We need a joint actuator for people who build robot arms, legs and exoskeletons in small numbers: motor, gearing, position sensing and drive electronics in one round body. They buy from our dealers and bolt it into links they already have. Those links have a 96 mm seat for the body. They hold it by eight M4 screws, on an 85 mm circle at the output end or an 84 mm circle at the back. The driven link has three 5 mm dowel holes on a 28.8 mm circle, with six M5 screws evenly spaced on the same circle, the nearest 30° from each dowel. There's 82 mm of length over everything that sticks out. I want 960 g, because every joint has to carry the next one.

It should give 46 N·m all day at 32 rpm, 214.3 N·m for two seconds, and 39 rpm with nothing on it, from 48 V and 288 W continuous. Customers' software assumes 36:1 and two encoders, and the robot has to know where the output stands at switch-on, without moving it. Free play can be 1.5 mm at the end of a 300 mm lever. The flange has to take 1,000 N sideways, and 250 N along the axis, which is 25 kg hanging from it. It works from -20 to 80 °C, dry, under the robot's own covers. The harness ends in an XT30 power plug and a 2 x 2 signal plug of 2 mm pitch, for CAN and RS485.

Figure on 1,000 a year. With the dealers' margin we can't spend more than about 450 dollars on building one. We're a turning and gear-cutting shop with two fitters, and there's no money for moulds or casting tools.

---

I start at the output and work back. At 36:1 the motor has to turn at 39 x 36 = 1,404 rpm. Allowing 90 % for the gears, it must give 46 / 36 / 0.9 = 1.4 N·m continuously and 6.6 N·m for two seconds. The continuous output is 46 N·m x 3.35 rad/s = 154 W, so 288 W leaves room for losses. The hard numbers are the peak torque inside a 96 mm body, and the 82 mm of length.

**Two reductions in 82 mm**

A strain-wave set would remove the free play, but I rule it out on price: we cut gears ourselves. One planetary stage can't do it either. At 36:1 the ring has 35 times the sun's teeth, and even a 93 mm ring leaves a sun of 2.7 mm. So there are two stages.

The link's dowels settle the second one. They stand on a 28.8 mm circle, and if the planets orbit at the same 14.4 mm, one steel pin can be planet axle and link dowel together. Module 0.8 then asks for 36 teeth in sun and planet together. I take 15 and 21, with a 57-tooth ring: 4.8:1. The first stage makes up the rest with 12, 33 and 78 teeth of module 0.6, which is 7.5:1. Splitting evenly at 6:1 would give a 12-tooth second sun and 5 % more flank stress, just where I have least to spare.

At peak each pin carries 214.3 / (3 x 0.0144) = 5.0 kN and each mesh half of that. Over 16 mm of face, the contact stress between sun and planet is about 2,000 MPa; at 46 N·m it is about 930. That needs case-hardened 16MnCr5. I put the static limit at 2,400 MPa, and load factors use up most of the difference. Grinding the flanks would be dear, so they stay as hobbed.

The 7 mm pins are held at both ends, in the steel flange and in an aluminium cage. Over the 17.2 mm span the bending is 5,000 x 17.2 / 8 / 33.7 = 320 MPa. Held at the flange only, it would be four times that.

If the first stage stood in front of the motor, its 14 mm would take the length from 73.7 to about 88 mm. So it goes inside the stator. The second stage's ring gear, 62 mm outside, is its own outer wall, in 42CrMo4.

That ring takes 57/72 of the output torque, 170 N·m at peak. Four 3 mm dowels at 28.5 mm radius share it at 1.5 kN each. If only two bore, the pressure in the aluminium housing would be about 220 MPa, so all four must fit. We therefore ream their seats in the housing through the hardened ring gear, and the two stay a numbered pair.

The output runs in two 40 x 50 x 6 mm bearings, 23.7 mm apart, one on the flange and one on the cage. With 1,000 N at the flange face, the front one sees 1,240 N and the rear one 240 N. Picked shims clamp the front bearing, and a wave washer loads the rear one.

**A rotor that has to pass the rim**

Torque grows with the square of the gap diameter. With the rotor outside, the stator is 81 mm. An inner rotor would put the 10.5 mm of teeth and back iron outside the gap. That leaves about 73 mm and a fifth less torque, so the rotor goes outside.

It enters from the rear, through a rim bored to 87.8 mm. I can't open that rim, because the rear plate's M2 threads have only 0.6 mm of wall towards it. The steel yoke is therefore 87.6 mm outside and 1.7 mm thick behind 1.2 mm magnets. The gap field is 1.32 x 1.2 / (1.2 + 1.05 x 1.14 x 0.4) = 0.94 T. Half a pole's flux through the yoke gives 0.94 x 5.1 / 2 / 1.7 = 1.4 T, which mild steel carries. That is with 42 poles; with 28 it would be 2.1 T and saturated.

I estimate 9.2 N·m at the output per ampere before gear losses, so 6 A gives about 50 N·m cold. The peak takes up to 39.5 A. In one phase that is 39.5² x 0.21 = 330 W into 25 g of copper, some 80 K in two seconds from cold. The stator is bonded to a boss of the housing, which takes its heat away.

The rotor hub is 7075, spoked, and runs in two 10 x 15 x 4 mm bearings, in the gear lid and the rear plate.

**Knowing the output at switch-on**

A sensor on the output itself would need a thin shaft through both suns. Instead, a 25-tooth pinion on the rotor drives a 36-tooth wheel, and each carries a magnet under a chip on the driver board. The two counts share no factor, so the pair of angles repeats only after 36 rotor turns, which is one output turn. The price is that the reducer's free play stays unseen.

The board lies behind the rear plate. Its six transistors press through a silicone pad on a pedestal of the plate, and both harness connectors face out through a 30 mm window in the cover. Three phase leads and the thermistor's pair climb the housing wall in a printed duct, which clears the yoke by 0.5 mm, and cross the rotor above a printed guard.

**Making and building it**

At 1,000 a year without moulds or castings, housing, plate, cap and cover are turned and milled from 6061 and anodised. The duct, guard and magnet comb are sintered PA12. Stator stack, magnets and bearings are bought.

The fitters press the dowels, the keys and the first ring gear into the housing, then bond in the wound stator and the duct. The output stage, with its ring gear, slides in from the front. The first stage goes in from the rear and is shut in under the gear lid with its grease. The rotor follows, then the rear plate, its lugs wet with retaining compound, and then guard, encoder wheel and board. The lugs' seats are wiped with activator first, because the compound hardly sets between anodised faces. For service, six screws free the cover; the plugs pull out by hand and four screws free the board.

**What holds and what doesn't**

- Body and links: met. The body is 96 mm and the three screw and dowel circles are as asked. The robot's M4 screws may go in 5 mm at the front and 4 mm at the rear, no more.
- Length: met, 73.7 mm with the dowels.
- Mass: missed. I estimate 1,100 g against 960. Gears and winding sized for the peak are the main reason. I know no cheap cure, and a brake adds to it: may the joint weigh more, or may the peak torque come down so that both can shrink?
- 36:1 and two encoders: met.
- Position at switch-on: to be tested with the chips. The gearing gives each output angle its own pair of readings, short of the free play.
- Free play: not shown. Nominal sizes give 1.4 mm at hard reversals. (0.032 + 0.012) / 14.4 + (0.05 + 0.018) / (13.5 x 4.8) = 0.0041 rad, or 1.2 mm at 300 mm. A hard reversal can shift the ring gear on its dowels and add 0.15 mm. The rear plate's lugs go in with 0.04 mm of play at 45.5 mm radius. Left dry, that would add another 0.26 mm when the joint is held at the back, and make it 1.6 mm. So the lugs are set in a retaining compound that can be broken for service, which leaves 1.2 + 0.15 = 1.4 mm. With the planets' teeth thinned like the others it would be 1.6 mm even without these shifts. The 1.4 mm is close to the limit for teeth left as hobbed, so the tolerances of teeth, needles and planet centres must be added in before release, and the play measured on finished joints, new and again after reversals at the peak, which have to show that the compound lasts.
- 46 N·m at 32 rpm within 288 W: to be tested. Magnets at 120 °C lose about a tenth of their field, which takes the 50 N·m at 6 A down to about 45, so it needs about 6.1 A, and the motor's 6 A rating has to rise.
- 214.3 N·m for two seconds: missed at stall with a hot winding, otherwise to be tested, for the flanks above all. From 120 °C, the winding's 80 K at stall passes the 180 °C at which the controller cuts back, so a hot joint misses the two seconds. It needs more copper, or a lower peak when hot: would the buyer take that? The link's dowels stand 3 mm proud and would press about 370 MPa into its holes without the screws' friction, so the link wants steel there: do the customers' links have it? If not, the peak must come down.
- 39 rpm unloaded: to be tested; I expect 43.
- 1,000 N and 250 N: to be tested. A link that adds much tilt needs a bearing of its own.
- -20 to 80 °C: to be tested. The controller cuts back when the winding reads 120 °C, which leaves 40 K at the hot end, but also when the board reads 90 °C, which leaves only 10 K. Whether 46 N·m lasts at 80 °C has to be worked out from the losses and their path into the robot.
- Harness: met, XT30 and 2 x 2 at 2 mm, with CAN and RS485.
- 450 dollars: not costed. Our own gears with unground flanks, bought stator and bearings, and no moulds serve it; reaming in pairs and picking shims cost fitters' time. Prices, and two fitters' hours for 1,000 a year, have to be added up before release.

Holding a load without power is missed: the model below has no brake, so a loaded joint sinks when the power is cut, and the design can't be released until it has one. It needs a spring-applied brake on the rotor that holds more than 46 / 36 = 1.3 N·m without power. 8.3 mm of length is free for it, but one that flat has still to be found, its seat on the rotor and its supply from the driver have to be worked out, and it adds weight and cost. The connector window is open, and the robot's covers must keep dirt out. I estimate 2,400 hours for the rotor bearings at unbroken rated speed. The brief sets no life: is that enough?

design.py (build123d, millimetres) builds the pieces and their assembly, and ends with product, the parts list, where each made piece names the folder of its shop programs. Its other words: bodies: what moves as one, the first standing still; joins: how the copies of a body hold; joints: a tree, each at 0 in the pose drawn; couples: gears, screws, belts and cables; cables: drawn only; order: each copy with the way it comes from, and how far; show: about six seconds of the product at work; stands: false if it is held, hung or bolted down; mounted: what a wall, door or bench holds; part_of: the larger machine; in_place: wound, tied or threaded where it sits; carries: the load of its use; yearly: how many are made in a year; spec: the ratings, loads, sizes and flows of such a product; drives: what moves each axis; tools: tool points with their payload; tolerances: datums, sizes and fits that matter, by piece. Part 1 of 3:

FILE: design.py
"""Robot joint actuator, 96 mm: outer-rotor motor, two planetary stages of 36:1 in all, two encoders and a driver.

It stands on its output. "Front" is the output end (down), "rear" the driver end (up); the connector window faces -y.
"""

from collections import namedtuple
from math import acos, cos, degrees, pi, radians, sin, sqrt, tan

from build123d import *


# ---- Fits and threads
LEAD_IN = 0.3
EDGE = 0.2
SLIP = 0.02  # off a spigot
PRESS = 0.05  # on a large pressed diameter
SMALL_PRESS = 0.02
PIN_PRESS = 0.012  # on a hardened pin in steel
PIN_OVER = 0.008  # a bought dowel is m6
SEAT = 0.006  # k5 on a bearing's journal
BOND = 0.04  # room for adhesive, on the diameter
PRINT_PLAY = 0.2  # across a printed piece
M2, M2_5, M3, M4, M5 = 2, 2.5, 3, 4, 5
PITCH = {M2: 0.4, M2_5: 0.45, M3: 0.5, M4: 0.7, M5: 0.8}
CLEAR = {M2: 2.2, M2_5: 2.7, M3: 3.2, M4: 4.3}  # ISO 273 fine
CAP_HEAD = {M2: (3.8, 1.5), M3: (5.5, 2.5), M4: (7, 3)}  # ISO 4762: head, key
KNURLS, KNURL_DEPTH = 24, 0.1
TAP_MOUTH = 0.3  # countersink over the thread's diameter
REAM_STOCK, REAM_SHORT = 0.2, 0.5  # a blind reamed hole ends in a step, which stops its dowel

# ---- Bearings: bore, outside, width, outside of the inner ring
OUTPUT_BEARING = (40, 50, 6, 43)  # 6708
CARRIER_BEARING = (15, 21, 4, 17)  # 6702
ROTOR_BEARING = (10, 15, 4, 11.4)  # 6700
WHEEL_BEARING = (3, 7, 3, 4.3)  # 683

# ---- Needle cages, washers and shims: bore, outside, thickness
OUTPUT_NEEDLES, FIRST_NEEDLES = (7, 10, 8), (4, 7, 7)  # two cages in an output planet, one in a first planet
OUTPUT_NEEDLE_PLAY, FIRST_NEEDLE_PLAY = 0.012, 0.018  # on the diameter
WASHER_THICK = 0.5
OUTPUT_WASHER, FIRST_WASHER = (7, 13, WASHER_THICK), (4, 8, WASHER_THICK)  # DIN 988
CARRIER_WASHER = (18, 25, 0.3)  # DIN 988
INNER_SHIM, OUTER_SHIM = (40.1, 42, 0.2), (47.5, 49.8, 0.5)  # each is picked to nip its ring of the front bearing by 0 to 0.02
OUTPUT_SPRING = (46, 49.8, 0.8)  # as fitted, where it presses with about 80 N
WAVE_WASHER = (12.4, 14.8, 0.6)  # as fitted, where it presses with about 15 N

# ---- Gears: 7.5:1 in the first stage and 4.8:1 in the output stage
# The suns' flanks see 2000 MPa at the peak torque and 930 MPa at the rated one.
Gear = namedtuple("Gear", "module teeth shift thinning pitch tip root")


def spur(module, teeth, shift, thinning):
    tip = module * (teeth + 2 + 2 * shift)
    return Gear(module, teeth, shift, thinning, module * teeth, tip, tip - 4.5 * module)


def stage(module, sun, planet, planet_thinning):
    """Sun, planet, and the gaps of the ring taken as teeth."""
    return spur(module, sun, SHIFT, THINNING), spur(module, planet, -SHIFT, planet_thinning), spur(module, sun + 2 * planet, -SHIFT, -THINNING)


PRESSURE_ANGLE, PLANETS = 25, 3
SHIFT = 0.2  # outward on the suns, inward on planets and rings
THINNING = 0.025  # off each tooth
OUTPUT_PLANET_THINNING = 0.007  # these teeth set the backlash: under 15 arcmin at the output, with the needles' play
FIRST_SUN, FIRST_PLANET, FIRST_RING = stage(0.6, 12, 33, THINNING)
SECOND_SUN, OUTPUT_PLANET, OUTPUT_RING = stage(0.8, 15, 21, OUTPUT_PLANET_THINNING)
FIRST_RING_BORE, RING_BORE = 45.5, 44  # tips shortened to clear the planets' roots
FIRST_ORBIT, ORBIT = (FIRST_SUN.pitch + FIRST_PLANET.pitch) / 2, (SECOND_SUN.pitch + OUTPUT_PLANET.pitch) / 2
FIRST_RATIO, OUTPUT_RATIO = 1 + FIRST_RING.teeth / FIRST_SUN.teeth, 1 + OUTPUT_RING.teeth / SECOND_SUN.teeth
PLANET_ANGLE = -90
POST_ANGLE = PLANET_ANGLE + 180 / PLANETS
OUTPUT_WIDTH, FIRST_WIDTH = 2 * OUTPUT_NEEDLES[2], FIRST_NEEDLES[2]
FIRST_FACE, FIRST_HUB_D = 5.4, 8.8  # a first planet's teeth are narrower than its hub
PIN_D, FIRST_PIN_D = OUTPUT_NEEDLES[0], FIRST_NEEDLES[0] + PIN_OVER
FIRST_PIN_HOLE = FIRST_NEEDLES[0] - SMALL_PRESS  # P7: only this press keeps a first planet's pin from walking out to the front
OUTPUT_PLANET_BORE, FIRST_PLANET_BORE = OUTPUT_NEEDLES[1] + OUTPUT_NEEDLE_PLAY, FIRST_NEEDLES[1] + PIN_OVER + FIRST_NEEDLE_PLAY
END_PLAY = 0.1  # each side of a planet
PLANET_LIFT = WASHER_THICK + END_PLAY

# ---- Output flange
DOWEL_D, DOWEL_PROUD = 5, 3  # the dowels run on inside, thicker, as the output planets' pins
DOWEL_PLAY, PIN_SEAT = 0.005, 6.5
FLANGE_D, FLANGE_PROUD, FLANGE_CHAMFER = 42, 1, 0.8
FLANGE_HEAD = 2.5
FLANGE_LENGTH = FLANGE_HEAD + INNER_SHIM[2] + OUTPUT_BEARING[2]
FLANGE_RECESS_D, FLANGE_WEB = 18.5, 2.2
FLANGE_BOSS_D = 6  # keeps the second sun in its spline
OUTPUT_THREADS, OUTPUT_THREAD_DEPTH = 6, 5.5
SLEEVE, SLEEVE_SEAT = (CLEAR[M4], 6, 8), 3  # a hollow dowel round each cage screw takes the cage's torque

# ---- Bearing cap and output ring gear
NOSE_D = 62
CAP_LENGTH, CAP_CHAMFER, CAP_BORE = 6.5, 0.8, 42.5
CAP_LIP = FLANGE_HEAD + INNER_SHIM[2] - FLANGE_PROUD
SHOULDER_D, SEAL_RELIEF = 47.5, 0.3  # shoulders touch the outer rings only
CAP_SCREWS, CAP_CIRCLE = 8, 57
CAP_NOTCH, CAP_NOTCH_DEPTH = 5.2, 1.8
CAP_SCREW_LENGTH, CAP_THREAD_DEPTH = 25, 7.6
BAND_LENGTH = 13.5
SPIGOT_D = 52  # of the cap in the ring gear, and of the ring gear in the housing
RING_DOWELS, RING_DOWEL_D, RING_DOWEL_LENGTH = 4, 3, 10
RING_DOWEL_ANGLE = 180 / CAP_SCREWS
RING_DOWEL_SEAT, RING_DOWEL_HOLE = RING_DOWEL_D - SMALL_PRESS, 3.01  # an m6 dowel is tight in the housing and slides in the ring gear
RING_DOWEL_ZONE = 0.05  # position of the ring gear's holes, so that the reamer they guide cleans up the housing's core holes
BAND_PLACES, BAND_HOLE = 32, 3.4  # the places without screw or dowel are drilled to save weight

# ---- Motor housing and gear lid
BODY_D, HOUSING_LENGTH, BODY_CHAMFER = 96, 32.5, 1
FRONT_WALL, SIDE_WALL = 5, 1.2
HOLLOW_D = BODY_D - 2 * SIDE_WALL
RIM_BORE, RIM_LENGTH = 87.8, 5  # the wall is full only under the rear screws
MOUNTS = 8
FRONT_CIRCLE = 85
FRONT_SCREW_DEPTH, REAR_SCREW_DEPTH = FRONT_WALL, 4  # how far the robot's screws may go in
RECESS_INNER, RECESS_OUTER, SPOKE = 65, 89, 7
RECESS_DEPTH, RECESS_CORNER = 3.8, 2.5
BOSS_TOP, STATOR_SHOULDER, STATOR_SHOULDER_D = 24, 10, 62
STATOR_PLAY = 0.1  # leaves a bond line after the first ring gear has swelled the boss
FIRST_RING_D, FIRST_RING_LENGTH, FIRST_RING_PRESS = 51.5, 5.8, 0.04
RING_KEYS, RING_KEY_D, RING_KEY_LENGTH = 3, 2, 10  # they stand above the seat, and clock the ring before its press begins
RING_KEY_ROOT = 2.5  # in the seat's floor
LID_D, LID_REGISTER, LID_FLANGE, LID_WEB = 59.6, 52, 1.5, 1.2
LID_DOME_D, LID_ROOM_D, LID_BOSS_D, LID_LIP, LID_NOTCH = 51.4, 49, 17.4, 0.6, 2.5
LID_SCREWS, LID_CIRCLE, LID_SCREW_LENGTH, LID_THREAD_DEPTH = 6, 56, 5, 4.3
LID_SCREW_ANGLE = 180 / LID_SCREWS
RUNNING_GAP = 0.5  # between a turning face and its neighbour

# ---- Rear plate
PLATE_RIM, PLATE_STEP, STEP_CHAMFER = 4, 0.7, 0.5
PLATE_SCREWS, PLATE_CIRCLE, PLATE_SCREW_LENGTH = 8, 91, 6
PLATE_SCREW_ANGLE = 180 / PLATE_SCREWS
PLATE_NOTCH, PLATE_NOTCH_DEPTH = 5, 2.6
NOTCH_CORNER, NOTCH_CHAMFER = 0.8, 0.4
REAR_CIRCLE, POCKET_D, POCKET_DEPTH, POCKET_CHAMFER = 84, 8, 1.5, 0.3
PLATE_WELL_D = 70
PLATE_FLOOR = 1.2
DOG_ANGLES = (0, 45, 90, 135, 225, 270, 315)  # none beside the leads, so that the plate fits one way only
DOG_WIDTH, DOG_HEIGHT, DOG_CORNER, DOG_BORE, DOG_PLAY = 14, 3, 1.6, 88.4, 0.02  # play a side
MOUNT_BOSS_D, MOUNT_BLEND, MOUNT_FLOOR = 6, 3.2, 0.8  # the mounting threads end blind in bosses as high as the dogs
MOUNT_THREAD_DEPTH, MOUNT_HOLE_DEPTH = REAR_SCREW_DEPTH + 1.5 * PITCH[M4], PLATE_RIM + DOG_HEIGHT - MOUNT_FLOOR
MOUNT_RING_BORE = REAR_CIRCLE - MOUNT_BOSS_D - 2 * RUNNING_GAP
LONE_BOSS_ANGLE, LONE_BOSS_ROOM = 180, 6.8  # the boss without a dog has a relief in the housing's rim and in the duct
PLATE_BOSS_D, LIP_D, PLATE_LIP, WHEEL_BOSS_D = 20.5, 13.8, 0.8, 10
PEDESTAL, PEDESTAL_CORNER = (PLATE_BOSS_D, 15), 1  # under the MOSFETs
BOARD_POSTS, BOARD_POST_D = (46, 27), 4.5
BOARD_SCREW_LENGTH, BOARD_THREAD_DEPTH = 5, 4.5

# ---- Driver cover
COVER_D, COVER_LENGTH, COVER_CHAMFER, COVER_WALL = 75, 12.5, 0.8, 1.2
COVER_SCREWS, COVER_CIRCLE, COVER_SCREW_LENGTH = 6, 71, 14
COVER_NOTCH, COVER_NOTCH_DEPTH = 4.2, 2
COVER_BOSS_D, COVER_BLEND = 5.8, 2.2
WINDOW_WIDTH = 30
ROOF_RELIEF, ROOF_RELIEF_DEPTH = 12, 0.5  # over the plugs, in the middle of the window

# ---- Cages, first carrier and suns
CAGE_POCKET_D, CAGE_BORE, CAGE_CIRCLE = 21.6, 19, 30.5
OUTPUT_POSTS = OUTPUT_WIDTH + 2 * PLANET_LIFT
FIRST_POSTS = FIRST_WIDTH + 2 * PLANET_LIFT
OUTPUT_CAGE_D, CAGE_COLLAR = 42.6, 0.5
OUTPUT_CAGE_LENGTH = OUTPUT_POSTS + CAGE_COLLAR + OUTPUT_BEARING[2]
CAGE_COUNTERBORE, CAGE_COUNTERBORE_DEPTH = 7.4, 6.8
FIRST_COUNTERBORE, FIRST_COUNTERBORE_DEPTH = 5.8, 3.8
OUTPUT_CAGE_SCREW, FIRST_CAGE_SCREW, FIRST_PIN_LENGTH = 25, 10, 14
CARRIER_D, CARRIER_COLLAR_D = 36, 16.6
FIRST_CAGE_D, FIRST_CAGE_PLATE = 38, 2.5
FIRST_CAGE_LENGTH = FIRST_POSTS + FIRST_CAGE_PLATE
CARRIER_DISC = FIRST_PIN_LENGTH - FIRST_CAGE_LENGTH
CARRIER_LENGTH = CARRIER_BEARING[2] + RUNNING_GAP + CARRIER_DISC
SPLINE_D, SPLINE_BORE = 12.2, 10.5  # the second sun's teeth, topped
HUB_SPLINE_D, HUB_BORE, HUB_SPLINE_LENGTH = 7.6, 6.1, 9  # the first sun's likewise
SUN_LIFT, SUN_BORE = 0.4, 4.5

# ---- Motor: 36 slots, 42 poles
STATOR_D, STATOR_BORE, STACK = 81, 60, 15
SLOTS, BACK_IRON, TOOTH, SHOE, SLOT_MOUTH = 36, 2, 2.6, 1.1, 1.8
COIL_BUILDS, END_TURN, COIL_LENGTH = (1.3, 1.9), 1.8, 6.9  # a coil widens outward with its slot
COIL_RADIUS = 32.2  # to its inner end
POLES, AIR_GAP, MAGNET_THICK, MAGNET_ARC = 42, 0.4, 1.2, 7
YOKE_BORE = STATOR_D + 2 * (AIR_GAP + MAGNET_THICK)
YOKE_D, YOKE_BAND = 87.6, 15.5  # carries the magnets' flux, and passes the housing's rim on its way in
YOKE_NECK_D = 86.4  # behind the magnets, where it runs inside that rim
COMB_BORE, COMB_FINGER, COMB_FINGER_LENGTH = 82.2, 1, 5
LUG_SLOT, LUG_SLOT_AT = 4, 42  # a lug of the yoke drives the hub at each spoke
HUB_SPIGOT, HUB_DISC, HUB_BOSS, HUB_BOSS_D = 1.8, 2.6, 3.7, 17
HUB_RELIEF_D, HUB_LIP_BORE = 62, 81  # the hub's rim is dished under the rear plate's bosses, round the gear lid and the coils
HUB_WINDOWS, HUB_WINDOW_INNER, HUB_WINDOW_OUTER, HUB_SPOKE, HUB_CORNER = 6, 26, 79, 6, 3.5
THERMISTOR_D, THERMISTOR_LENGTH = 1.5, 3

# ---- Encoders: pinion and wheel come back to the same pair of angles once in 36 turns of the rotor, one turn of the output
PINION, WHEEL = spur(0.5, 25, 0, 0.05), spur(0.5, 36, 0, 0.05)
WHEEL_AT, WHEEL_ANGLE, ENCODER_FACE = (PINION.pitch + WHEEL.pitch) / 2, -45, 1.7
PINION_SPIGOT_D, PINION_SPIGOT = 8, 3
WHEEL_LIFT, WHEEL_RELIEF_D = 0.3, 5.6
ROTOR_MAGNET, WHEEL_MAGNET = (5, 2), (3, 1)  # diameter, thickness: 90 and 50 mT, each at the chip on its axis

# ---- Lead way, duct and guard
LEAD_ANGLE = 180 - PLATE_SCREW_ANGLE / 2  # between a rear screw and a mounting hole
WAY_WIDTH, WAY_INNER, WAY_OUTER, WAY_DEPTH, WAY_CORNER = 10, 27.5, 46.4, 1.8, 1.6
HATCH_INNER = 12.5  # in the rear plate the way runs on inward, so that the phase plug and the guard pass
HATCH_SEAL, HATCH_SEAL_AT, HATCH_SEAL_THICK = (13.4, 12), 17.7, 1
DUCT_WIDTH, DUCT_BORE, DUCT_WALL = 13.2, 88.6, 0.8
LANES, LANE_WIDTH, DUCT_INLET, DUCT_OUTLET = 4, 1.7, 4.5, 3  # a lane for each phase, one for the thermistor's pair
LANE_PITCH = LANE_WIDTH + DUCT_WALL
GUARD_INNER, GUARD_NECK, GUARD_OUTER, GUARD_TONGUE = 24.5, 2.5, 42, 0.9
GUARD_SCREW_AT, GUARD_POST, GUARD_EAR, GUARD_SCREW_LENGTH = (24.75, 9), 2.7, 1.5, 4  # along and across the way
PHASE_D, SENSOR_LEAD_D, LEAD_BEND = 1.5, 0.7, 4.6

# ---- Driver board and connectors
BOARD_LIFT, BOARD_THICK = 4.2, 1.6
BOARD_D = 64
TONGUE_WIDTH, TONGUE_REACH, BOARD_CORNER = 22, 35, 1
TAIL = 2  # pins below the board
POWER_AT, POWER_SHELL, POWER_PITCH, POWER_PIN_D = (-4, -35.5), (10.2, 9, 5.2), 5, 2  # XT30PW-M
POWER_LEGS, POWER_EARS, POWER_EAR = 13.1, 3.1, (13.4, 3, 3.5)  # from its mouth
POWER_HOLE, TAB_HOLE, TAB_PITCH = 1.9, 1, 11
SIGNAL_AT, SIGNAL_SHELL, SIGNAL_PITCH = (6.3, -35), (6, 7, 5.2), 2  # PHD, 2 x 2
SIGNAL_LEGS, SIGNAL_ROW, SIGNAL_PIN, SIGNAL_HOLE = 8, 1.5, 0.5, 0.8
SIGNAL_WINDOW, SIGNAL_WINDOW_PITCH, SIGNAL_WINDOW_AT = 0.7, 4, 4.2
PHASE_AT, PHASE_SHELL, PHASE_PITCH, PHASE_LEGS, PHASE_PLUG = (0.55, 15), (11.5, 9, 5), 3.5, 13.2, 7  # MR30PW
PHASE_EARS, PHASE_EAR, PHASE_TAB_PITCH = 3.2, (14.2, 2, 3.5), 13  # its fixing legs pass between the MOSFETs
SENSOR_AT, SENSOR_SHELL, SENSOR_PITCH, SENSOR_PLUG = (-18, 0), (4, 4.2, 2.9), 1, 2  # JST SH
MOSFET, BRIDGE_PITCH, BRIDGE_Y = (5, 6, 1), (7.5, 8.5), 17  # SuperSO8

# ---- Heights of the pieces' front faces above the floor
FLANGE_Z = DOWEL_PROUD
CAP_Z = FLANGE_Z + FLANGE_PROUD
BAND_Z = CAP_Z + CAP_LENGTH
HOUSING_Z = BAND_Z + BAND_LENGTH
PLATE_Z = HOUSING_Z + HOUSING_LENGTH
COVER_Z = PLATE_Z + PLATE_RIM + PLATE_STEP
BOARD_Z = COVER_Z + BOARD_LIFT
BOARD_TOP = BOARD_Z + BOARD_THICK
FRONT_BEARING_Z = CAP_Z + CAP_LIP
OUTPUT_CAGE_Z = FLANGE_Z + FLANGE_LENGTH
OUTPUT_CAGE_TOP = OUTPUT_CAGE_Z + OUTPUT_CAGE_LENGTH
REAR_BEARING_Z = OUTPUT_CAGE_TOP - OUTPUT_BEARING[2]
CARRIER_Z = OUTPUT_CAGE_TOP - CARRIER_BEARING[2]
FIRST_CAGE_Z = CARRIER_Z + CARRIER_LENGTH
FIRST_CAGE_TOP = FIRST_CAGE_Z + FIRST_CAGE_LENGTH
FIRST_RING_Z = FIRST_CAGE_Z + (FIRST_POSTS - FIRST_RING_LENGTH) / 2
SECOND_SUN_Z = OUTPUT_CAGE_Z + SUN_LIFT
FIRST_SUN_Z = FIRST_CAGE_Z + 2 * SUN_LIFT
LID_Z = HOUSING_Z + BOSS_TOP
LID_CEILING = FIRST_CAGE_TOP + RUNNING_GAP - LID_Z
LID_TOP = LID_CEILING + LID_WEB
LOW_BEARING_Z = LID_Z + LID_TOP + END_PLAY - ROTOR_BEARING[2]
HUB_Z = LOW_BEARING_Z + ROTOR_BEARING[2] + RUNNING_GAP
HIGH_BEARING_Z = PLATE_Z + EDGE
PINION_Z = HIGH_BEARING_Z + ROTOR_BEARING[2]
WHEEL_Z = PINION_Z + PLATE_LIP
ENCODER_TOP = WHEEL_Z + WHEEL_LIFT + ENCODER_FACE
STATOR_Z = HOUSING_Z + STATOR_SHOULDER
PAD_THICK, PAD_SQUEEZE = 1, 0.2
PAD_Z = BOARD_Z - MOSFET[2] - PAD_THICK + PAD_SQUEEZE

# ---- Lengths that follow from the stack
RING_SEAT = OUTPUT_CAGE_Z + OUTER_SHIM[2] - BAND_Z
CAP_TOP = CAP_LENGTH + RING_SEAT - END_PLAY
RING_LENGTH = REAR_BEARING_Z - RUNNING_GAP - BAND_Z
REGISTER_DEPTH = RING_LENGTH - BAND_LENGTH + EDGE
PIN_SHOULDER, PIN_TOP, DOWEL_LENGTH = OUTPUT_CAGE_Z - PIN_SEAT, OUTPUT_CAGE_Z + OUTPUT_POSTS, OUTPUT_CAGE_TOP - 2 * EDGE
BEARING_FLOOR = OUTPUT_CAGE_TOP + OUTPUT_SPRING[2] - HOUSING_Z
RING_FLOOR = FIRST_RING_Z - HOUSING_Z
RING_TOP = RING_FLOOR + FIRST_RING_LENGTH
LID_FOOT = RING_TOP + END_PLAY - BOSS_TOP
LID_SEAT = LOW_BEARING_Z - WAVE_WASHER[2] - LID_Z
STEP_TOP, PEDESTAL_TOP, POST_TOP = COVER_Z - PLATE_Z, PAD_Z - PLATE_Z, BOARD_Z - PLATE_Z
PLATE_SEAT, ISLAND_TOP = PINION_Z - PLATE_Z, WHEEL_Z - PLATE_Z
SPLINE_AT, SECOND_SUN_LENGTH = CARRIER_Z - SECOND_SUN_Z, FIRST_CAGE_Z - SECOND_SUN_Z
HUB_SPLINE_AT = LOW_BEARING_Z - FIRST_SUN_Z
FIRST_SUN_LENGTH = HUB_SPLINE_AT + HUB_SPLINE_LENGTH
HUB_FRONT, HUB_SHOULDER, HUB_REAR = LOW_BEARING_Z - HUB_Z, HIGH_BEARING_Z - HUB_Z, PINION_Z - HUB_Z
HUB_RIM_TOP = PLATE_Z - DOG_HEIGHT - RUNNING_GAP - HUB_Z
HUB_RIM_FOOT = HUB_RIM_TOP - HUB_DISC
HUB_SEAT = HUB_RIM_FOOT + HUB_SPIGOT
YOKE_SEAT, YOKE_LENGTH = HUB_Z + HUB_SEAT - STATOR_Z, HUB_Z + HUB_RIM_TOP - STATOR_Z
COMB_RING = HUB_Z + HUB_RIM_FOOT - STATOR_Z - STACK
PINION_TOP, WHEEL_TOP = ENCODER_TOP - PINION_Z, ENCODER_TOP - WHEEL_Z
FIRST_HUB = (FIRST_WIDTH - FIRST_FACE) / 2

# ---- Turned outlines from front to rear: (diameter, height) or (diameter, height, chamfer)
FLANGE_OUTSIDE = [
    (FLANGE_D, 0, FLANGE_CHAMFER), (FLANGE_D, FLANGE_HEAD), (OUTPUT_BEARING[0] + SEAT, FLANGE_HEAD),
    (OUTPUT_BEARING[0] + SEAT, FLANGE_LENGTH, LEAD_IN)]
FLANGE_INSIDE = [(0, 0), (0, FLANGE_LENGTH)]
DOWEL_OUTSIDE = [
    (DOWEL_D - DOWEL_PLAY, 0, LEAD_IN), (DOWEL_D - DOWEL_PLAY, PIN_SHOULDER), (PIN_D, PIN_SHOULDER, REAM_SHORT), (PIN_D, PIN_TOP),
    (DOWEL_D - DOWEL_PLAY, PIN_TOP + (PIN_D - DOWEL_D) / 2), (DOWEL_D - DOWEL_PLAY, DOWEL_LENGTH, LEAD_IN)]
DOWEL_INSIDE = [(0, 0), (0, DOWEL_LENGTH)]
CAP_OUTSIDE = [(NOSE_D, 0, CAP_CHAMFER), (NOSE_D, CAP_LENGTH, EDGE / 2), (SPIGOT_D - SLIP, CAP_LENGTH), (SPIGOT_D - SLIP, CAP_TOP, LEAD_IN)]
CAP_INSIDE = [
    (CAP_BORE, 0, EDGE), (CAP_BORE, CAP_LIP - SEAL_RELIEF), (SHOULDER_D, CAP_LIP - SEAL_RELIEF), (SHOULDER_D, CAP_LIP),
    (OUTPUT_BEARING[1], CAP_LIP), (OUTPUT_BEARING[1], CAP_TOP, LEAD_IN)]
RING_OUTSIDE = [
    (NOSE_D, 0, EDGE / 2), (NOSE_D, BAND_LENGTH, EDGE / 2), (SPIGOT_D - SLIP, BAND_LENGTH), (SPIGOT_D - SLIP, RING_LENGTH, LEAD_IN)]
RING_INSIDE = [(SPIGOT_D, 0, EDGE), (SPIGOT_D, RING_SEAT), (RING_BORE, RING_SEAT, LEAD_IN), (RING_BORE, RING_LENGTH, LEAD_IN)]
HOUSING_OUTSIDE = [(BODY_D, 0, BODY_CHAMFER), (BODY_D, HOUSING_LENGTH, EDGE)]
HOUSING_INSIDE = [
    (SPIGOT_D, 0, LEAD_IN), (SPIGOT_D, REGISTER_DEPTH), (OUTPUT_BEARING[1], REGISTER_DEPTH, LEAD_IN),
    (OUTPUT_BEARING[1], BEARING_FLOOR), (SHOULDER_D, BEARING_FLOOR), (SHOULDER_D, RING_FLOOR), (FIRST_RING_D, RING_FLOOR),
    (FIRST_RING_D, RING_TOP), (LID_REGISTER, RING_TOP), (LID_REGISTER, BOSS_TOP, LEAD_IN), (RIM_BORE, BOSS_TOP), (RIM_BORE, HOUSING_LENGTH, EDGE)]
FIRST_RING_OUTSIDE = [(FIRST_RING_D + FIRST_RING_PRESS, 0, LEAD_IN), (FIRST_RING_D + FIRST_RING_PRESS, FIRST_RING_LENGTH, LEAD_IN)]
FIRST_RING_INSIDE = [(FIRST_RING_BORE, 0, LEAD_IN), (FIRST_RING_BORE, FIRST_RING_LENGTH, LEAD_IN)]
LID_OUTSIDE = [
    (LID_REGISTER - SLIP, LID_FOOT, LEAD_IN), (LID_REGISTER - SLIP, 0), (LID_D, 0, EDGE), (LID_D, LID_FLANGE),
    (LID_DOME_D, LID_FLANGE), (LID_DOME_D, LID_TOP, LEAD_IN)]
LID_INSIDE = [
    (LID_ROOM_D, LID_FOOT), (LID_ROOM_D, LID_SEAT - LID_LIP), (LIP_D, LID_SEAT - LID_LIP), (LIP_D, LID_SEAT),
    (ROTOR_BEARING[1], LID_SEAT), (ROTOR_BEARING[1], LID_TOP, LEAD_IN)]
PLATE_OUTSIDE = [
    (HOLLOW_D - 2 * DOG_PLAY, -DOG_HEIGHT, LEAD_IN), (HOLLOW_D - 2 * DOG_PLAY, 0), (BODY_D, 0, EDGE), (BODY_D, PLATE_RIM, BODY_CHAMFER),
    (COVER_D, PLATE_RIM), (COVER_D, STEP_TOP, STEP_CHAMFER)]
PLATE_INSIDE = [
    (MOUNT_RING_BORE, -DOG_HEIGHT), (MOUNT_RING_BORE, 0), (ROTOR_BEARING[1], 0, LEAD_IN), (ROTOR_BEARING[1], PLATE_SEAT),
    (LIP_D, PLATE_SEAT), (LIP_D, STEP_TOP)]
COVER_OUTSIDE = [(COVER_D, 0, EDGE / 2), (COVER_D, COVER_LENGTH, COVER_CHAMFER)]
OUTPUT_CAGE_OUTSIDE = [
    (OUTPUT_CAGE_D, 0), (OUTPUT_CAGE_D, OUTPUT_POSTS + CAGE_COLLAR), (OUTPUT_BEARING[0] + SEAT, OUTPUT_POSTS + CAGE_COLLAR),
    (OUTPUT_BEARING[0] + SEAT, OUTPUT_CAGE_LENGTH, LEAD_IN)]
OUTPUT_CAGE_INSIDE = [
    (CAGE_BORE, 0), (CAGE_BORE, CARRIER_Z - OUTPUT_CAGE_Z), (CARRIER_BEARING[1], CARRIER_Z - OUTPUT_CAGE_Z),
    (CARRIER_BEARING[1], OUTPUT_CAGE_LENGTH, LEAD_IN)]
CARRIER_OUTSIDE = [
    (CARRIER_BEARING[0] + SEAT, 0, LEAD_IN), (CARRIER_BEARING[0] + SEAT, CARRIER_BEARING[2]), (CARRIER_COLLAR_D, CARRIER_BEARING[2]),
    (CARRIER_COLLAR_D, CARRIER_LENGTH - CARRIER_DISC), (CARRIER_D, CARRIER_LENGTH - CARRIER_DISC, EDGE), (CARRIER_D, CARRIER_LENGTH, EDGE)]
CARRIER_INSIDE = [(SPLINE_BORE, 0, LEAD_IN), (SPLINE_BORE, CARRIER_LENGTH)]
FIRST_CAGE_OUTSIDE = [(FIRST_CAGE_D, 0, EDGE), (FIRST_CAGE_D, FIRST_CAGE_LENGTH, EDGE)]
FIRST_CAGE_INSIDE = [(CAGE_BORE, 0), (CAGE_BORE, FIRST_CAGE_LENGTH, LEAD_IN)]
OUTPUT_PLANET_OUTSIDE = [(OUTPUT_PLANET.tip, 0, EDGE), (OUTPUT_PLANET.tip, OUTPUT_WIDTH, EDGE)]
OUTPUT_PLANET_INSIDE = [(OUTPUT_PLANET_BORE, 0, LEAD_IN), (OUTPUT_PLANET_BORE, OUTPUT_WIDTH, LEAD_IN)]
FIRST_PLANET_OUTSIDE = [
    (FIRST_HUB_D, 0), (FIRST_HUB_D, FIRST_HUB), (FIRST_PLANET.tip, FIRST_HUB, EDGE), (FIRST_PLANET.tip, FIRST_HUB + FIRST_FACE, EDGE),
    (FIRST_HUB_D, FIRST_HUB + FIRST_FACE), (FIRST_HUB_D, FIRST_WIDTH)]
FIRST_PLANET_INSIDE = [(FIRST_PLANET_BORE, 0, EDGE), (FIRST_PLANET_BORE, FIRST_WIDTH, EDGE)]
SECOND_SUN_OUTSIDE = [
    (SECOND_SUN.tip, 0, LEAD_IN), (SECOND_SUN.tip, SPLINE_AT), (SPLINE_D + PIN_PRESS, SPLINE_AT), (SPLINE_D + PIN_PRESS, SECOND_SUN_LENGTH, LEAD_IN)]
SECOND_SUN_INSIDE = [(SUN_BORE, 0, LEAD_IN), (SUN_BORE, SECOND_SUN_LENGTH, LEAD_IN)]
FIRST_SUN_OUTSIDE = [
    (FIRST_SUN.tip, 0, LEAD_IN), (FIRST_SUN.tip, HUB_SPLINE_AT), (HUB_SPLINE_D + PIN_PRESS, HUB_SPLINE_AT),
    (HUB_SPLINE_D + PIN_PRESS, FIRST_SUN_LENGTH, LEAD_IN)]
FIRST_SUN_INSIDE = [(0, 0), (0, FIRST_SUN_LENGTH)]
HUB_OUTSIDE = [
    (ROTOR_BEARING[0] + SEAT, HUB_FRONT, LEAD_IN), (ROTOR_BEARING[0] + SEAT, -RUNNING_GAP), (ROTOR_BEARING[3], -RUNNING_GAP), (ROTOR_BEARING[3], 0),
    (HUB_RELIEF_D, 0), (HUB_RELIEF_D, -RUNNING_GAP), (HUB_LIP_BORE, -RUNNING_GAP), (HUB_LIP_BORE, HUB_RIM_FOOT),
    (YOKE_BORE + PRESS + SMALL_PRESS, HUB_RIM_FOOT, LEAD_IN), (YOKE_BORE + PRESS + SMALL_PRESS, HUB_SEAT), (YOKE_NECK_D, HUB_SEAT),
    (YOKE_NECK_D, HUB_RIM_TOP, EDGE), (MOUNT_RING_BORE, HUB_RIM_TOP), (MOUNT_RING_BORE - 2 * (HUB_DISC - HUB_RIM_TOP), HUB_DISC),
    (HUB_BOSS_D, HUB_DISC), (HUB_BOSS_D, HUB_BOSS, LEAD_IN), (ROTOR_BEARING[3], HUB_BOSS), (ROTOR_BEARING[3], HUB_SHOULDER),
    (ROTOR_BEARING[0] + SEAT, HUB_SHOULDER), (ROTOR_BEARING[0] + SEAT, HUB_REAR, LEAD_IN)]
HUB_INSIDE = [
    (HUB_BORE, HUB_FRONT, LEAD_IN), (HUB_BORE, HUB_REAR - PINION_SPIGOT - RUNNING_GAP),
    (PINION_SPIGOT_D, HUB_REAR - PINION_SPIGOT - RUNNING_GAP), (PINION_SPIGOT_D, HUB_REAR, EDGE)]
YOKE_OUTSIDE = [(YOKE_D, 0, LEAD_IN), (YOKE_D, YOKE_BAND, LEAD_IN), (YOKE_NECK_D, YOKE_BAND), (YOKE_NECK_D, YOKE_LENGTH)]
YOKE_INSIDE = [(YOKE_BORE, 0, LEAD_IN), (YOKE_BORE, YOKE_LENGTH, LEAD_IN)]
PINION_OUTSIDE = [
    (PINION_SPIGOT_D - BOND, -PINION_SPIGOT, LEAD_IN), (PINION_SPIGOT_D - BOND, 0), (ROTOR_BEARING[0] - EDGE, 0),
    (ROTOR_BEARING[0] - EDGE, PINION_TOP - ENCODER_FACE), (PINION.tip, PINION_TOP - ENCODER_FACE), (PINION.tip, PINION_TOP, EDGE)]
PINION_INSIDE = [
    (0, -PINION_SPIGOT), (0, PINION_TOP - ROTOR_MAGNET[1]), (ROTOR_MAGNET[0] + PRESS, PINION_TOP - ROTOR_MAGNET[1]), (ROTOR_MAGNET[0] + PRESS, PINION_TOP)]
WHEEL_OUTSIDE = [
    (WHEEL_BEARING[0] + PRESS, -WHEEL_BEARING[2], LEAD_IN), (WHEEL_BEARING[0] + PRESS, 0), (WHEEL_BEARING[3], 0),
    (WHEEL_BEARING[3], WHEEL_LIFT), (WHEEL.tip, WHEEL_LIFT, EDGE), (WHEEL.tip, WHEEL_TOP)]
WHEEL_INSIDE = [
    (0, -WHEEL_BEARING[2]), (0, WHEEL_TOP - WHEEL_MAGNET[1]), (WHEEL_MAGNET[0] - 2 * PRESS, WHEEL_TOP - WHEEL_MAGNET[1]),
    (WHEEL_MAGNET[0] - 2 * PRESS, WHEEL_TOP)]


# ---- Sketches that several pieces share

def polar(radius, angle):
    return radius * cos(radians(angle)), radius * sin(radians(angle))


def half_section(outside, inside):
    """The face between two turned outlines, with their chamfers, to be revolved about Z."""
    corners = outside + inside[::-1]
    with BuildSketch(Plane.XZ) as section:
        Polygon(*[(d / 2, z) for d, z, *_ in corners], align=None)
        for d, z, size in (corner for corner in corners if len(corner) == 3):
            chamfer(section.vertices().sort_by_distance((d / 2, z, 0))[0], size)
    return section.sketch


def gear_outline(gear, tip_d, turn=0, crown=0):
    """Spur teeth out to tip_d, the first one on +X; each flank is two arcs through five points of the involute, and ends crown below a rounded tip."""
    pressure = radians(PRESSURE_ANGLE)
    base, root, tip = gear.pitch * cos(pressure) / 2, gear.root / 2, tip_d / 2
    at_base = (pi / 2 + 2 * gear.shift * tan(pressure) - gear.thinning / gear.module) / gear.teeth + tan(pressure) - pressure
    start = max(base, root)
    radii = [start + (tip - crown - start) * (k / 4) ** 2 for k in range(5)]
    flank = [(r, degrees(at_base - tan(acos(base / r)) + acos(base / r))) for r in radii]
    foot, land, pitch = flank[0][1], flank[-1][1], 360 / gear.teeth
    with BuildLine() as tooth:
        for side in (-1, 1):
            if root < base:
                Line(polar(root, side * foot), polar(base, side * foot))
            for stretch in (flank[:3], flank[2:]):
                ThreePointArc(*[polar(r, side * half) for r, half in stretch])
        ThreePointArc(polar(tip - crown, -land), (tip, 0), polar(tip - crown, land))
        CenterArc((0, 0), root, foot, pitch - 2 * foot)
    with BuildSketch() as outline:
        make_face([edge.rotate(Axis.Z, turn + k * pitch) for k in range(gear.teeth) for edge in tooth.edges()])
    return outline.sketch


def ring_gaps(ring):
    """What the broach takes out of a ring gear, with rounded roots; a gap faces each planet."""
    return gear_outline(ring, ring.tip + ring.module / 2, PLANET_ANGLE, ring.module / 8)


def spline_gaps(sun, topped_d):
    return gear_outline(sun, topped_d, PLANET_ANGLE)


def sector_window(inner_d, outer_d, count, spoke, corner):
    """The first of the rounded windows between straight spokes; a spoke lies on +X."""
    with BuildSketch() as window:
        Circle(outer_d / 2)
        Circle(inner_d / 2, mode=Mode.SUBTRACT)
        Polygon((0, 0), (outer_d, 0), polar(outer_d, 360 / count), align=None, mode=Mode.INTERSECT)
        for angle in (0, 360 / count):
            Rectangle(2 * outer_d, spoke, rotation=angle, mode=Mode.SUBTRACT)
        fillet(window.vertices(), corner)
    return window.sketch


def notched_rim(d, circle, width, count, start=0):
    """A disc with screw notches that open to its edge through rounded corners."""
    with BuildSketch() as rim:
        Circle(d / 2)
        with PolarLocations(circle / 2 + width, count, start):
            SlotCenterToCenter(2 * width, width, mode=Mode.SUBTRACT)
        fillet([v for v in rim.vertices() if Vector(v).length > d / 2 - 0.01 and abs(v.Y) > 0.01], NOTCH_CORNER)
    return rim.sketch

def screw_notches(d, circle, width, depth, count, start=0):
    """What the notches and their chamfers take from under a face at z = 0."""
    rim = notched_rim(d, circle, width, count, start)
    with BuildPart() as bevel:
        for z, more in ((-NOTCH_CHAMFER - EDGE, -2 * EDGE), (EDGE, 2 * (NOTCH_CHAMFER + EDGE))):
            with BuildSketch(Plane.XY.offset(z)):
                SlotCenterToCenter(2 * width, width + more)
        loft(ruled=True)
    with BuildPart() as notches:
        with BuildSketch():
            Circle(d / 2 + width)
            add(rim, mode=Mode.SUBTRACT)
        extrude(amount=-depth)
        with PolarLocations(circle / 2 + width, count, start):
            add(bevel.part)
    return notches.part


def blind_thread(d, depth):
    """A tapped hole under z = 0: countersink, thread and two pitches of core hole."""
    core = d - PITCH[d]
    with BuildPart() as hole:
        wall = [(core, -depth - 2 * PITCH[d]), (core, -depth), (d, -depth), (d, -TAP_MOUTH / 2), (d + TAP_MOUTH, 0)]
        revolve(half_section(wall, [(0, wall[0][1] - core / 2 * tan(radians(20))), (0, 0)]), Axis.Z)
    return hole.part


def lead_way(inner=WAY_INNER):
    """The channel of the motor leads, seen along the axis."""
    with BuildSketch() as way:
        with PolarLocations((inner + WAY_OUTER) / 2, 1, LEAD_ANGLE):
            RectangleRounded(WAY_OUTER - inner, WAY_WIDTH, WAY_CORNER)
    return way.sketch


def dowel_hole(d, depth, mouth):
    """A blind reamed hole under z = 0, down to the step of its drilled end."""
    core = round(d) - REAM_STOCK
    with BuildPart() as hole:
        wall = [(core, -depth - REAM_SHORT), (core, -depth), (d, -depth), (d, (d - mouth) / 2), (mouth, 0)]
        revolve(half_section(wall, [(0, wall[0][1] - core / 2 * tan(radians(20))), (0, 0)]), Axis.Z)
    return hole.part


def rim_pocket(width, more=0, inner_d=STATOR_D):
    """A pocket in the housing's rim on +X, as deep as the wall below it, grown by more on every side."""
    with BuildSketch() as pocket:
        Circle(HOLLOW_D / 2 + more)
        with Locations((inner_d / 2, 0)):
            Rectangle(BODY_D, width + 2 * more, align=(Align.MIN, Align.CENTER), mode=Mode.INTERSECT)
        fillet(pocket.vertices().filter_by(lambda v: v.X > inner_d / 2 + 1 and abs(v.Y) > 1), DOG_CORNER + more)
    return pocket.sketch


def dog_seat():
    """What one of the rear plate's dogs takes from under the rim's face at z = 0, with its lead-in."""
    seat, mouth = rim_pocket(DOG_WIDTH), rim_pocket(DOG_WIDTH, LEAD_IN)
    with BuildPart() as cutter:
        loft([Pos(Z=-DOG_HEIGHT - LEAD_IN) * seat, Pos(Z=-LEAD_IN) * seat, mouth], ruled=True)
    return cutter.part


def plate_feet():
    """What stands under the rear plate: a boss at each mounting thread, blended into its dog where it has one."""
    dog = rim_pocket(DOG_WIDTH, -DOG_PLAY)
    with BuildSketch() as foot:
        add(dog)
        Circle(DOG_BORE / 2, mode=Mode.SUBTRACT)
        with Locations((REAR_CIRCLE / 2, 0)):
            Circle(MOUNT_BOSS_D / 2)
        fillet(foot.vertices().sort_by_distance((REAR_CIRCLE / 2, 0, 0))[:2], MOUNT_BLEND)
    with BuildSketch() as feet:
        for angle in DOG_ANGLES:
            add(foot.sketch, rotation=angle)
        with PolarLocations(REAR_CIRCLE / 2, 1, LONE_BOSS_ANGLE):
            Circle(MOUNT_BOSS_D / 2)
    return feet.sketch


def band_holes():
    """The places on the output ring gear's screw circle that hold neither screw nor dowel."""
    turns = [k * 360 / BAND_PLACES for k in range(BAND_PLACES)]
    return [polar(CAP_CIRCLE / 2, turn) for turn in turns if turn % (360 / CAP_SCREWS) and (turn - RING_DOWEL_ANGLE) % (360 / RING_DOWELS)]


def by_the_way(along, across):
    """A place measured along and across the lead way."""
    return tuple(a + b for a, b in zip(polar(along, LEAD_ANGLE), polar(across, LEAD_ANGLE + 90)))


def lug_gap(overrun=2):
    """What is cut from the yoke's end between two lugs."""
    return sector_window(YOKE_BORE - 2 * overrun, YOKE_NECK_D + 2 * overrun, HUB_WINDOWS, LUG_SLOT - BOND, overrun - LEAD_IN)


def pedestal():
    with BuildSketch() as top:
        with Locations((0, BRIDGE_Y)):
            RectangleRounded(*PEDESTAL, PEDESTAL_CORNER)
    return top.sketch


def plate_island():
    """The bosses of the rotor's and the encoder wheel's bearings and the foot of the MOSFETs' pedestal, in one."""
    foot = pedestal()
    with BuildSketch() as island:
        Circle(PLATE_BOSS_D / 2)
        with PolarLocations(WHEEL_AT / 2, 1, WHEEL_ANGLE):
            SlotCenterToCenter(WHEEL_AT, WHEEL_BOSS_D)
        fillet(island.vertices().sort_by_distance((*polar(PLATE_BOSS_D / 2, WHEEL_ANGLE), 0))[:2], COVER_BLEND)
        add(foot)
        Rectangle(PLATE_BOSS_D, BRIDGE_Y, align=(Align.CENTER, Align.MIN))
    return island.sketch


def bossed_room(d):
    """A round hollow that leaves a boss at each cover screw."""
    with BuildSketch() as room:
        Circle(d / 2)
        with PolarLocations(COVER_CIRCLE / 2, COVER_SCREWS):
            Circle(COVER_BOSS_D / 2, mode=Mode.SUBTRACT)
        fillet([v for v in room.vertices() if Vector(v).length > d / 2 - EDGE], COVER_BLEND)
    return room.sketch


def cover_room():
    """The hollow of the driver cover with its window."""
    hollow = bossed_room(COVER_D - 2 * COVER_WALL)
    with BuildSketch() as room:
        add(hollow)
        Rectangle(WINDOW_WIDTH, BODY_D / 2, align=(Align.CENTER, Align.MAX))
    return room.sketch


def roof_relief():
    with BuildSketch() as relief:
        with Locations((0, -COVER_D / 2)):
            RectangleRounded(ROOF_RELIEF, ROOF_RELIEF, COVER_BLEND)
    return relief.sketch


def connector_holes():
    """Places on the board of the pins of the power, signal and phase connectors."""
    power = [(POWER_AT[0] + side * POWER_PITCH / 2, POWER_AT[1] + POWER_LEGS) for side in (-1, 1)]
    signal = [(SIGNAL_AT[0] + side * SIGNAL_PITCH / 2, SIGNAL_AT[1] + SIGNAL_LEGS + row * SIGNAL_PITCH) for row in (0, 1) for side in (-1, 1)]
    phase = [(PHASE_AT[0] + PHASE_LEGS, PHASE_AT[1] + k * PHASE_PITCH) for k in (-1, 0, 1)]
    return power, signal, phase


UP = (Align.CENTER, Align.CENTER, Align.MIN)
DOWN = (Align.CENTER, Align.CENTER, Align.MAX)
BEHIND = (Align.CENTER, Align.MIN, Align.MIN)


# ---- Case

def make_motor_housing():
    recess = sector_window(RECESS_INNER, RECESS_OUTER, MOUNTS, SPOKE, RECESS_CORNER)
    cap_thread, lid_thread = blind_thread(M2_5, CAP_THREAD_DEPTH), blind_thread(M2, LID_THREAD_DEPTH)
    ring_dowel = dowel_hole(RING_DOWEL_SEAT, RING_DOWEL_LENGTH / 2, RING_DOWEL_D + 2 * EDGE)
    key_seat = dowel_hole(RING_KEY_D, BOSS_TOP - RING_FLOOR + RING_KEY_ROOT, RING_KEY_D + 2 * EDGE)
    dog, notch = dog_seat(), rim_pocket(DUCT_WIDTH + PRINT_PLAY)
    under_rim = HOUSING_LENGTH - RIM_LENGTH
    with BuildPart() as housing:
        revolve(half_section(HOUSING_OUTSIDE, HOUSING_INSIDE), Axis.Z)
        # the motor's room, between the stator boss and the undercut wall
        wall = [(HOLLOW_D, FRONT_WALL), (HOLLOW_D, under_rim)]
        boss = [(STATOR_SHOULDER_D, FRONT_WALL), (STATOR_SHOULDER_D, STATOR_SHOULDER), (STATOR_BORE - STATOR_PLAY, STATOR_SHOULDER),
                (STATOR_BORE - STATOR_PLAY, BOSS_TOP, LEAD_IN), (LID_CIRCLE, BOSS_TOP), (LID_CIRCLE, under_rim)]
        revolve(half_section(wall, boss), Axis.Z, mode=Mode.SUBTRACT)
        # recesses and mounting threads of the front face
        with BuildSketch():
            with PolarLocations(0, MOUNTS):
                add(recess)
        extrude(amount=RECESS_DEPTH, mode=Mode.SUBTRACT)
        front = housing.faces().sort_by(Axis.Z)[0]
        chamfer([e for w in front.inner_wires() if len(w.edges()) > 2 for e in w.edges()], NOTCH_CHAMFER)
        with Locations(Rot(X=180)):
            with PolarLocations(FRONT_CIRCLE / 2, MOUNTS):
                CounterSinkHole(M4 / 2, (M4 + TAP_MOUTH) / 2, FRONT_WALL, 90)
            # threads of the cap screws
            with PolarLocations(CAP_CIRCLE / 2, CAP_SCREWS):
                add(cap_thread, mode=Mode.SUBTRACT)
            # dowels of the output ring gear
            with PolarLocations(CAP_CIRCLE / 2, RING_DOWELS, -RING_DOWEL_ANGLE):
                add(ring_dowel, mode=Mode.SUBTRACT)
        # threads of the rear plate's screws
        with Locations((0, 0, HOUSING_LENGTH)), PolarLocations(PLATE_CIRCLE / 2, PLATE_SCREWS, PLATE_SCREW_ANGLE):
            Hole(M2 / 2, RIM_LENGTH)
        # seats of the rear plate's dogs
        with Locations(*[Pos(Z=HOUSING_LENGTH) * Rot(Z=angle) for angle in DOG_ANGLES]):
            add(dog, mode=Mode.SUBTRACT)
        # room for the rear plate's lone boss
        with Locations((*polar(REAR_CIRCLE / 2, LONE_BOSS_ANGLE), HOUSING_LENGTH)):
            Hole(LONE_BOSS_ROOM / 2, DOG_HEIGHT + LEAD_IN)
        # in the boss: seats of the first ring gear's keys, threads of the gear lid
        with Locations((0, 0, BOSS_TOP)):
            with PolarLocations(FIRST_RING_D / 2, RING_KEYS):
                add(key_seat, mode=Mode.SUBTRACT)
            with PolarLocations(LID_CIRCLE / 2, LID_SCREWS, LID_SCREW_ANGLE):
                add(lid_thread, mode=Mode.SUBTRACT)
        # the lead duct passes the rim
        with BuildSketch(Plane.XY.offset(under_rim)):
            add(notch, rotation=LEAD_ANGLE)
        extrude(amount=RIM_LENGTH, mode=Mode.SUBTRACT)
    return housing.part


def make_gear_lid():
    """Shuts the reducer's grease in, and carries the rotor's front bearing."""
    with BuildPart() as lid:
        revolve(half_section(LID_OUTSIDE, LID_INSIDE), Axis.Z)
        # the first cage's room, round the bearing's boss
        with BuildSketch(Plane.XY.offset(LID_FOOT)):
            Circle(LID_ROOM_D / 2)
            Circle(LID_BOSS_D / 2, mode=Mode.SUBTRACT)
        extrude(amount=LID_CEILING - LID_FOOT, mode=Mode.SUBTRACT)
        # the ring gear's keys clock the lid too
        with BuildSketch():
            with PolarLocations(FIRST_RING_D / 2 - LID_NOTCH / 2, RING_KEYS):
                SlotCenterToCenter(LID_NOTCH, LID_NOTCH)
        extrude(amount=LID_FOOT, mode=Mode.SUBTRACT)
        with PolarLocations(LID_CIRCLE / 2, LID_SCREWS, LID_SCREW_ANGLE):
            Hole(CLEAR[M2] / 2)
    return lid.part


def make_rear_plate():
    notches = screw_notches(BODY_D, PLATE_CIRCLE, PLATE_NOTCH, PLATE_NOTCH_DEPTH, PLATE_SCREWS, PLATE_SCREW_ANGLE)
    board_thread = blind_thread(M2, BOARD_THREAD_DEPTH)
    well, island, top = bossed_room(PLATE_WELL_D), plate_island(), pedestal()
    feet, way = plate_feet(), lead_way(HATCH_INNER)
    with BuildPart() as plate:
        revolve(half_section(PLATE_OUTSIDE, PLATE_INSIDE), Axis.Z)
        # the spigot is cut into the mounting threads' bosses, and dogs, which centre the plate and take the torque when the robot holds it
        with BuildSketch():
            Circle(BODY_D / 2)
            add(feet, mode=Mode.SUBTRACT)
        extrude(amount=-DOG_HEIGHT, mode=Mode.SUBTRACT)
        # the well, the bearings' bosses, and the pedestal that takes the MOSFETs' heat
        with BuildSketch(Plane.XY.offset(PLATE_FLOOR)):
            add(well)
            add(island, mode=Mode.SUBTRACT)
        extrude(amount=STEP_TOP, mode=Mode.SUBTRACT)
        with BuildSketch(Plane.XY.offset(STEP_TOP)):
            add(island)
            Circle(LIP_D / 2, mode=Mode.SUBTRACT)
        extrude(amount=ISLAND_TOP - STEP_TOP)
        with BuildSketch(Plane.XY.offset(ISLAND_TOP)):
            add(top)
        extrude(amount=PEDESTAL_TOP - ISLAND_TOP)
        # seat of the encoder wheel's bearing
        with Locations((*polar(WHEEL_AT, WHEEL_ANGLE), ISLAND_TOP)):
            CounterSinkHole((WHEEL_BEARING[1] + BOND) / 2, WHEEL_BEARING[1] / 2 + LEAD_IN, WHEEL_BEARING[2], 90)
            Hole(WHEEL_RELIEF_D / 2, WHEEL_BEARING[2] + RUNNING_GAP)
        # post of the lead guard
        with Locations((*by_the_way(*GUARD_SCREW_AT), GUARD_POST)):
            Cylinder(BOARD_POST_D / 2, GUARD_POST - PLATE_FLOOR, align=DOWN)
            CounterSinkHole(M2 / 2, (M2 + TAP_MOUTH) / 2, GUARD_POST, 90)
        # posts of the driver board
        with Locations((0, 0, POST_TOP)), GridLocations(*BOARD_POSTS, 2, 2):
            Cylinder(BOARD_POST_D / 2, POST_TOP - PLATE_FLOOR, align=DOWN)
            add(board_thread, mode=Mode.SUBTRACT)
        # the rim: screw notches, blind mounting threads, and a pocket on each side of these
        with Locations((0, 0, PLATE_RIM)):
            add(notches, mode=Mode.SUBTRACT)
            with PolarLocations(PLATE_CIRCLE / 2, PLATE_SCREWS, PLATE_SCREW_ANGLE):
                Hole(CLEAR[M2] / 2)
            with PolarLocations(REAR_CIRCLE / 2, MOUNTS):
                CounterSinkHole(M4 / 2, (M4 + TAP_MOUTH) / 2, MOUNT_THREAD_DEPTH, 90)
                Hole((M4 - PITCH[M4]) / 2, MOUNT_HOLE_DEPTH)
            with PolarLocations(REAR_CIRCLE / 2, 2 * MOUNTS, PLATE_SCREW_ANGLE / 2):
                Cylinder(POCKET_D / 2, POCKET_DEPTH, align=DOWN, mode=Mode.SUBTRACT)
                Cone(POCKET_D / 2, POCKET_D / 2 + POCKET_CHAMFER, POCKET_CHAMFER, align=DOWN, mode=Mode.SUBTRACT)
        # threads of the cover
        with Locations((0, 0, STEP_TOP)), PolarLocations(COVER_CIRCLE / 2, COVER_SCREWS):
            CounterSinkHole(M2 / 2, (M2 + TAP_MOUTH) / 2, STEP_TOP, 90)
        # the leads' groove, which opens into the well
        extrude(way, amount=WAY_DEPTH, mode=Mode.SUBTRACT)
    return plate.part


def make_driver_cover():
    notches = screw_notches(COVER_D, COVER_CIRCLE, COVER_NOTCH, COVER_NOTCH_DEPTH, COVER_SCREWS)
    relief = roof_relief()
    with BuildPart() as cover:
        revolve(half_section(COVER_OUTSIDE, [(0, 0), (0, COVER_LENGTH)]), Axis.Z)
        extrude(cover_room(), amount=COVER_LENGTH - COVER_WALL, mode=Mode.SUBTRACT)
        with BuildSketch(Plane.XY.offset(COVER_LENGTH - COVER_WALL)):
            add(relief)
        extrude(amount=ROOF_RELIEF_DEPTH, mode=Mode.SUBTRACT)
        with Locations((0, 0, COVER_LENGTH)):
            add(notches, mode=Mode.SUBTRACT)
        with PolarLocations(COVER_CIRCLE / 2, COVER_SCREWS):
            Hole(CLEAR[M2] / 2)
    return cover.part


def make_bearing_cap():
    notches = screw_notches(NOSE_D, CAP_CIRCLE, CAP_NOTCH, CAP_NOTCH_DEPTH, CAP_SCREWS)
    with BuildPart() as cap:
        revolve(half_section(CAP_OUTSIDE, CAP_INSIDE), Axis.Z)
        with Locations(Rot(X=180)):
            add(notches, mode=Mode.SUBTRACT)
        with PolarLocations(CAP_CIRCLE / 2, CAP_SCREWS):
            Hole(CLEAR[M2_5] / 2)
    return cap.part


def make_lead_duct():
    """Holds each lead in a lane of its own against the housing's wall before the rotor goes in."""
    outline, length = rim_pocket(DUCT_WIDTH + BOND, -BOND / 2), HOUSING_LENGTH - FRONT_WALL - END_PLAY
    with BuildPart() as duct:
        with BuildSketch():
            add(outline)
            with GridLocations(0, LANE_PITCH, 1, LANES):
                Rectangle(BODY_D, LANE_WIDTH, mode=Mode.SUBTRACT)
            Circle(DUCT_BORE / 2 + DUCT_WALL)
            Circle(DUCT_BORE / 2, mode=Mode.SUBTRACT)
            add(outline, mode=Mode.INTERSECT)
        extrude(amount=length)
        # the leads bend inward between its cheeks at both ends
        for z, opening in ((0, DUCT_INLET), (length, DUCT_OUTLET)):
            with Locations((0, 0, z)):
                Box(BODY_D, LANES * LANE_PITCH - DUCT_WALL, 2 * opening, mode=Mode.SUBTRACT)
        # room for the rear plate's lone boss
        with Locations((*polar(REAR_CIRCLE / 2, LONE_BOSS_ANGLE - LEAD_ANGLE), length)):
            Hole(LONE_BOSS_ROOM / 2, DOG_HEIGHT + LEAD_IN)
    return duct.part


def make_lead_guard():
    """Goes down through the hatch and slides out under the leads, so that it shuts their groove over the rotor."""
    width, (along, across) = WAY_WIDTH - 2 * PRINT_PLAY, GUARD_SCREW_AT
    under, neck = -END_PLAY - GUARD_TONGUE, GUARD_INNER + GUARD_NECK
    with BuildPart() as guard:
        with BuildSketch(Plane.XZ) as side:
            Polygon((GUARD_INNER, under), (GUARD_OUTER, under), (GUARD_OUTER, -END_PLAY), (neck, -END_PLAY),
                    (neck, GUARD_POST + GUARD_EAR), (GUARD_INNER, GUARD_POST + GUARD_EAR), align=None)
            chamfer(side.vertices().sort_by_distance((GUARD_OUTER, -END_PLAY, 0))[0], GUARD_TONGUE / 2)
        extrude(amount=width / 2, both=True)
        with BuildSketch(Plane.XY.offset(GUARD_POST)):
            with Locations((along, across / 2)):
                SlotCenterToCenter(across, BOARD_POST_D, rotation=90)
        extrude(amount=GUARD_EAR)
        with Locations(GUARD_SCREW_AT):
            Hole(CLEAR[M2] / 2)
    return guard.part


def make_hatch_seal():
    """Shuts the hatch in the rear plate, up to the lead guard, once the plugs are through."""
    with BuildPart() as seal:
        with BuildSketch():
            RectangleRounded(*HATCH_SEAL, WAY_CORNER)
        extrude(amount=HATCH_SEAL_THICK)
    return seal.part


# ---- Reducer

def make_output_ring_gear():
    with BuildPart() as ring:
        revolve(half_section(RING_OUTSIDE, RING_INSIDE), Axis.Z)
        extrude(ring_gaps(OUTPUT_RING), amount=RING_LENGTH, dir=(0, 0, 1), mode=Mode.SUBTRACT)
        with PolarLocations(CAP_CIRCLE / 2, CAP_SCREWS):
            Hole(CLEAR[M2_5] / 2)
        with Locations((0, 0, BAND_LENGTH)), PolarLocations(CAP_CIRCLE / 2, RING_DOWELS, RING_DOWEL_ANGLE):
            CounterSinkHole(RING_DOWEL_HOLE / 2, RING_DOWEL_D / 2 + LEAD_IN, BAND_LENGTH, 90)
        with Locations(*band_holes()):
            Hole(BAND_HOLE / 2)
    return ring.part


def make_first_ring_gear():
    with BuildPart() as ring:
        revolve(half_section(FIRST_RING_OUTSIDE, FIRST_RING_INSIDE), Axis.Z)
        extrude(ring_gaps(FIRST_RING), amount=FIRST_RING_LENGTH, dir=(0, 0, 1), mode=Mode.SUBTRACT)
        with Locations(Rot(X=180)), PolarLocations(FIRST_RING_D / 2, RING_KEYS):
            CounterSinkHole((RING_KEY_D + SLIP) / 2, RING_KEY_D / 2 + LEAD_IN, FIRST_RING_LENGTH, 90)
    return ring.part
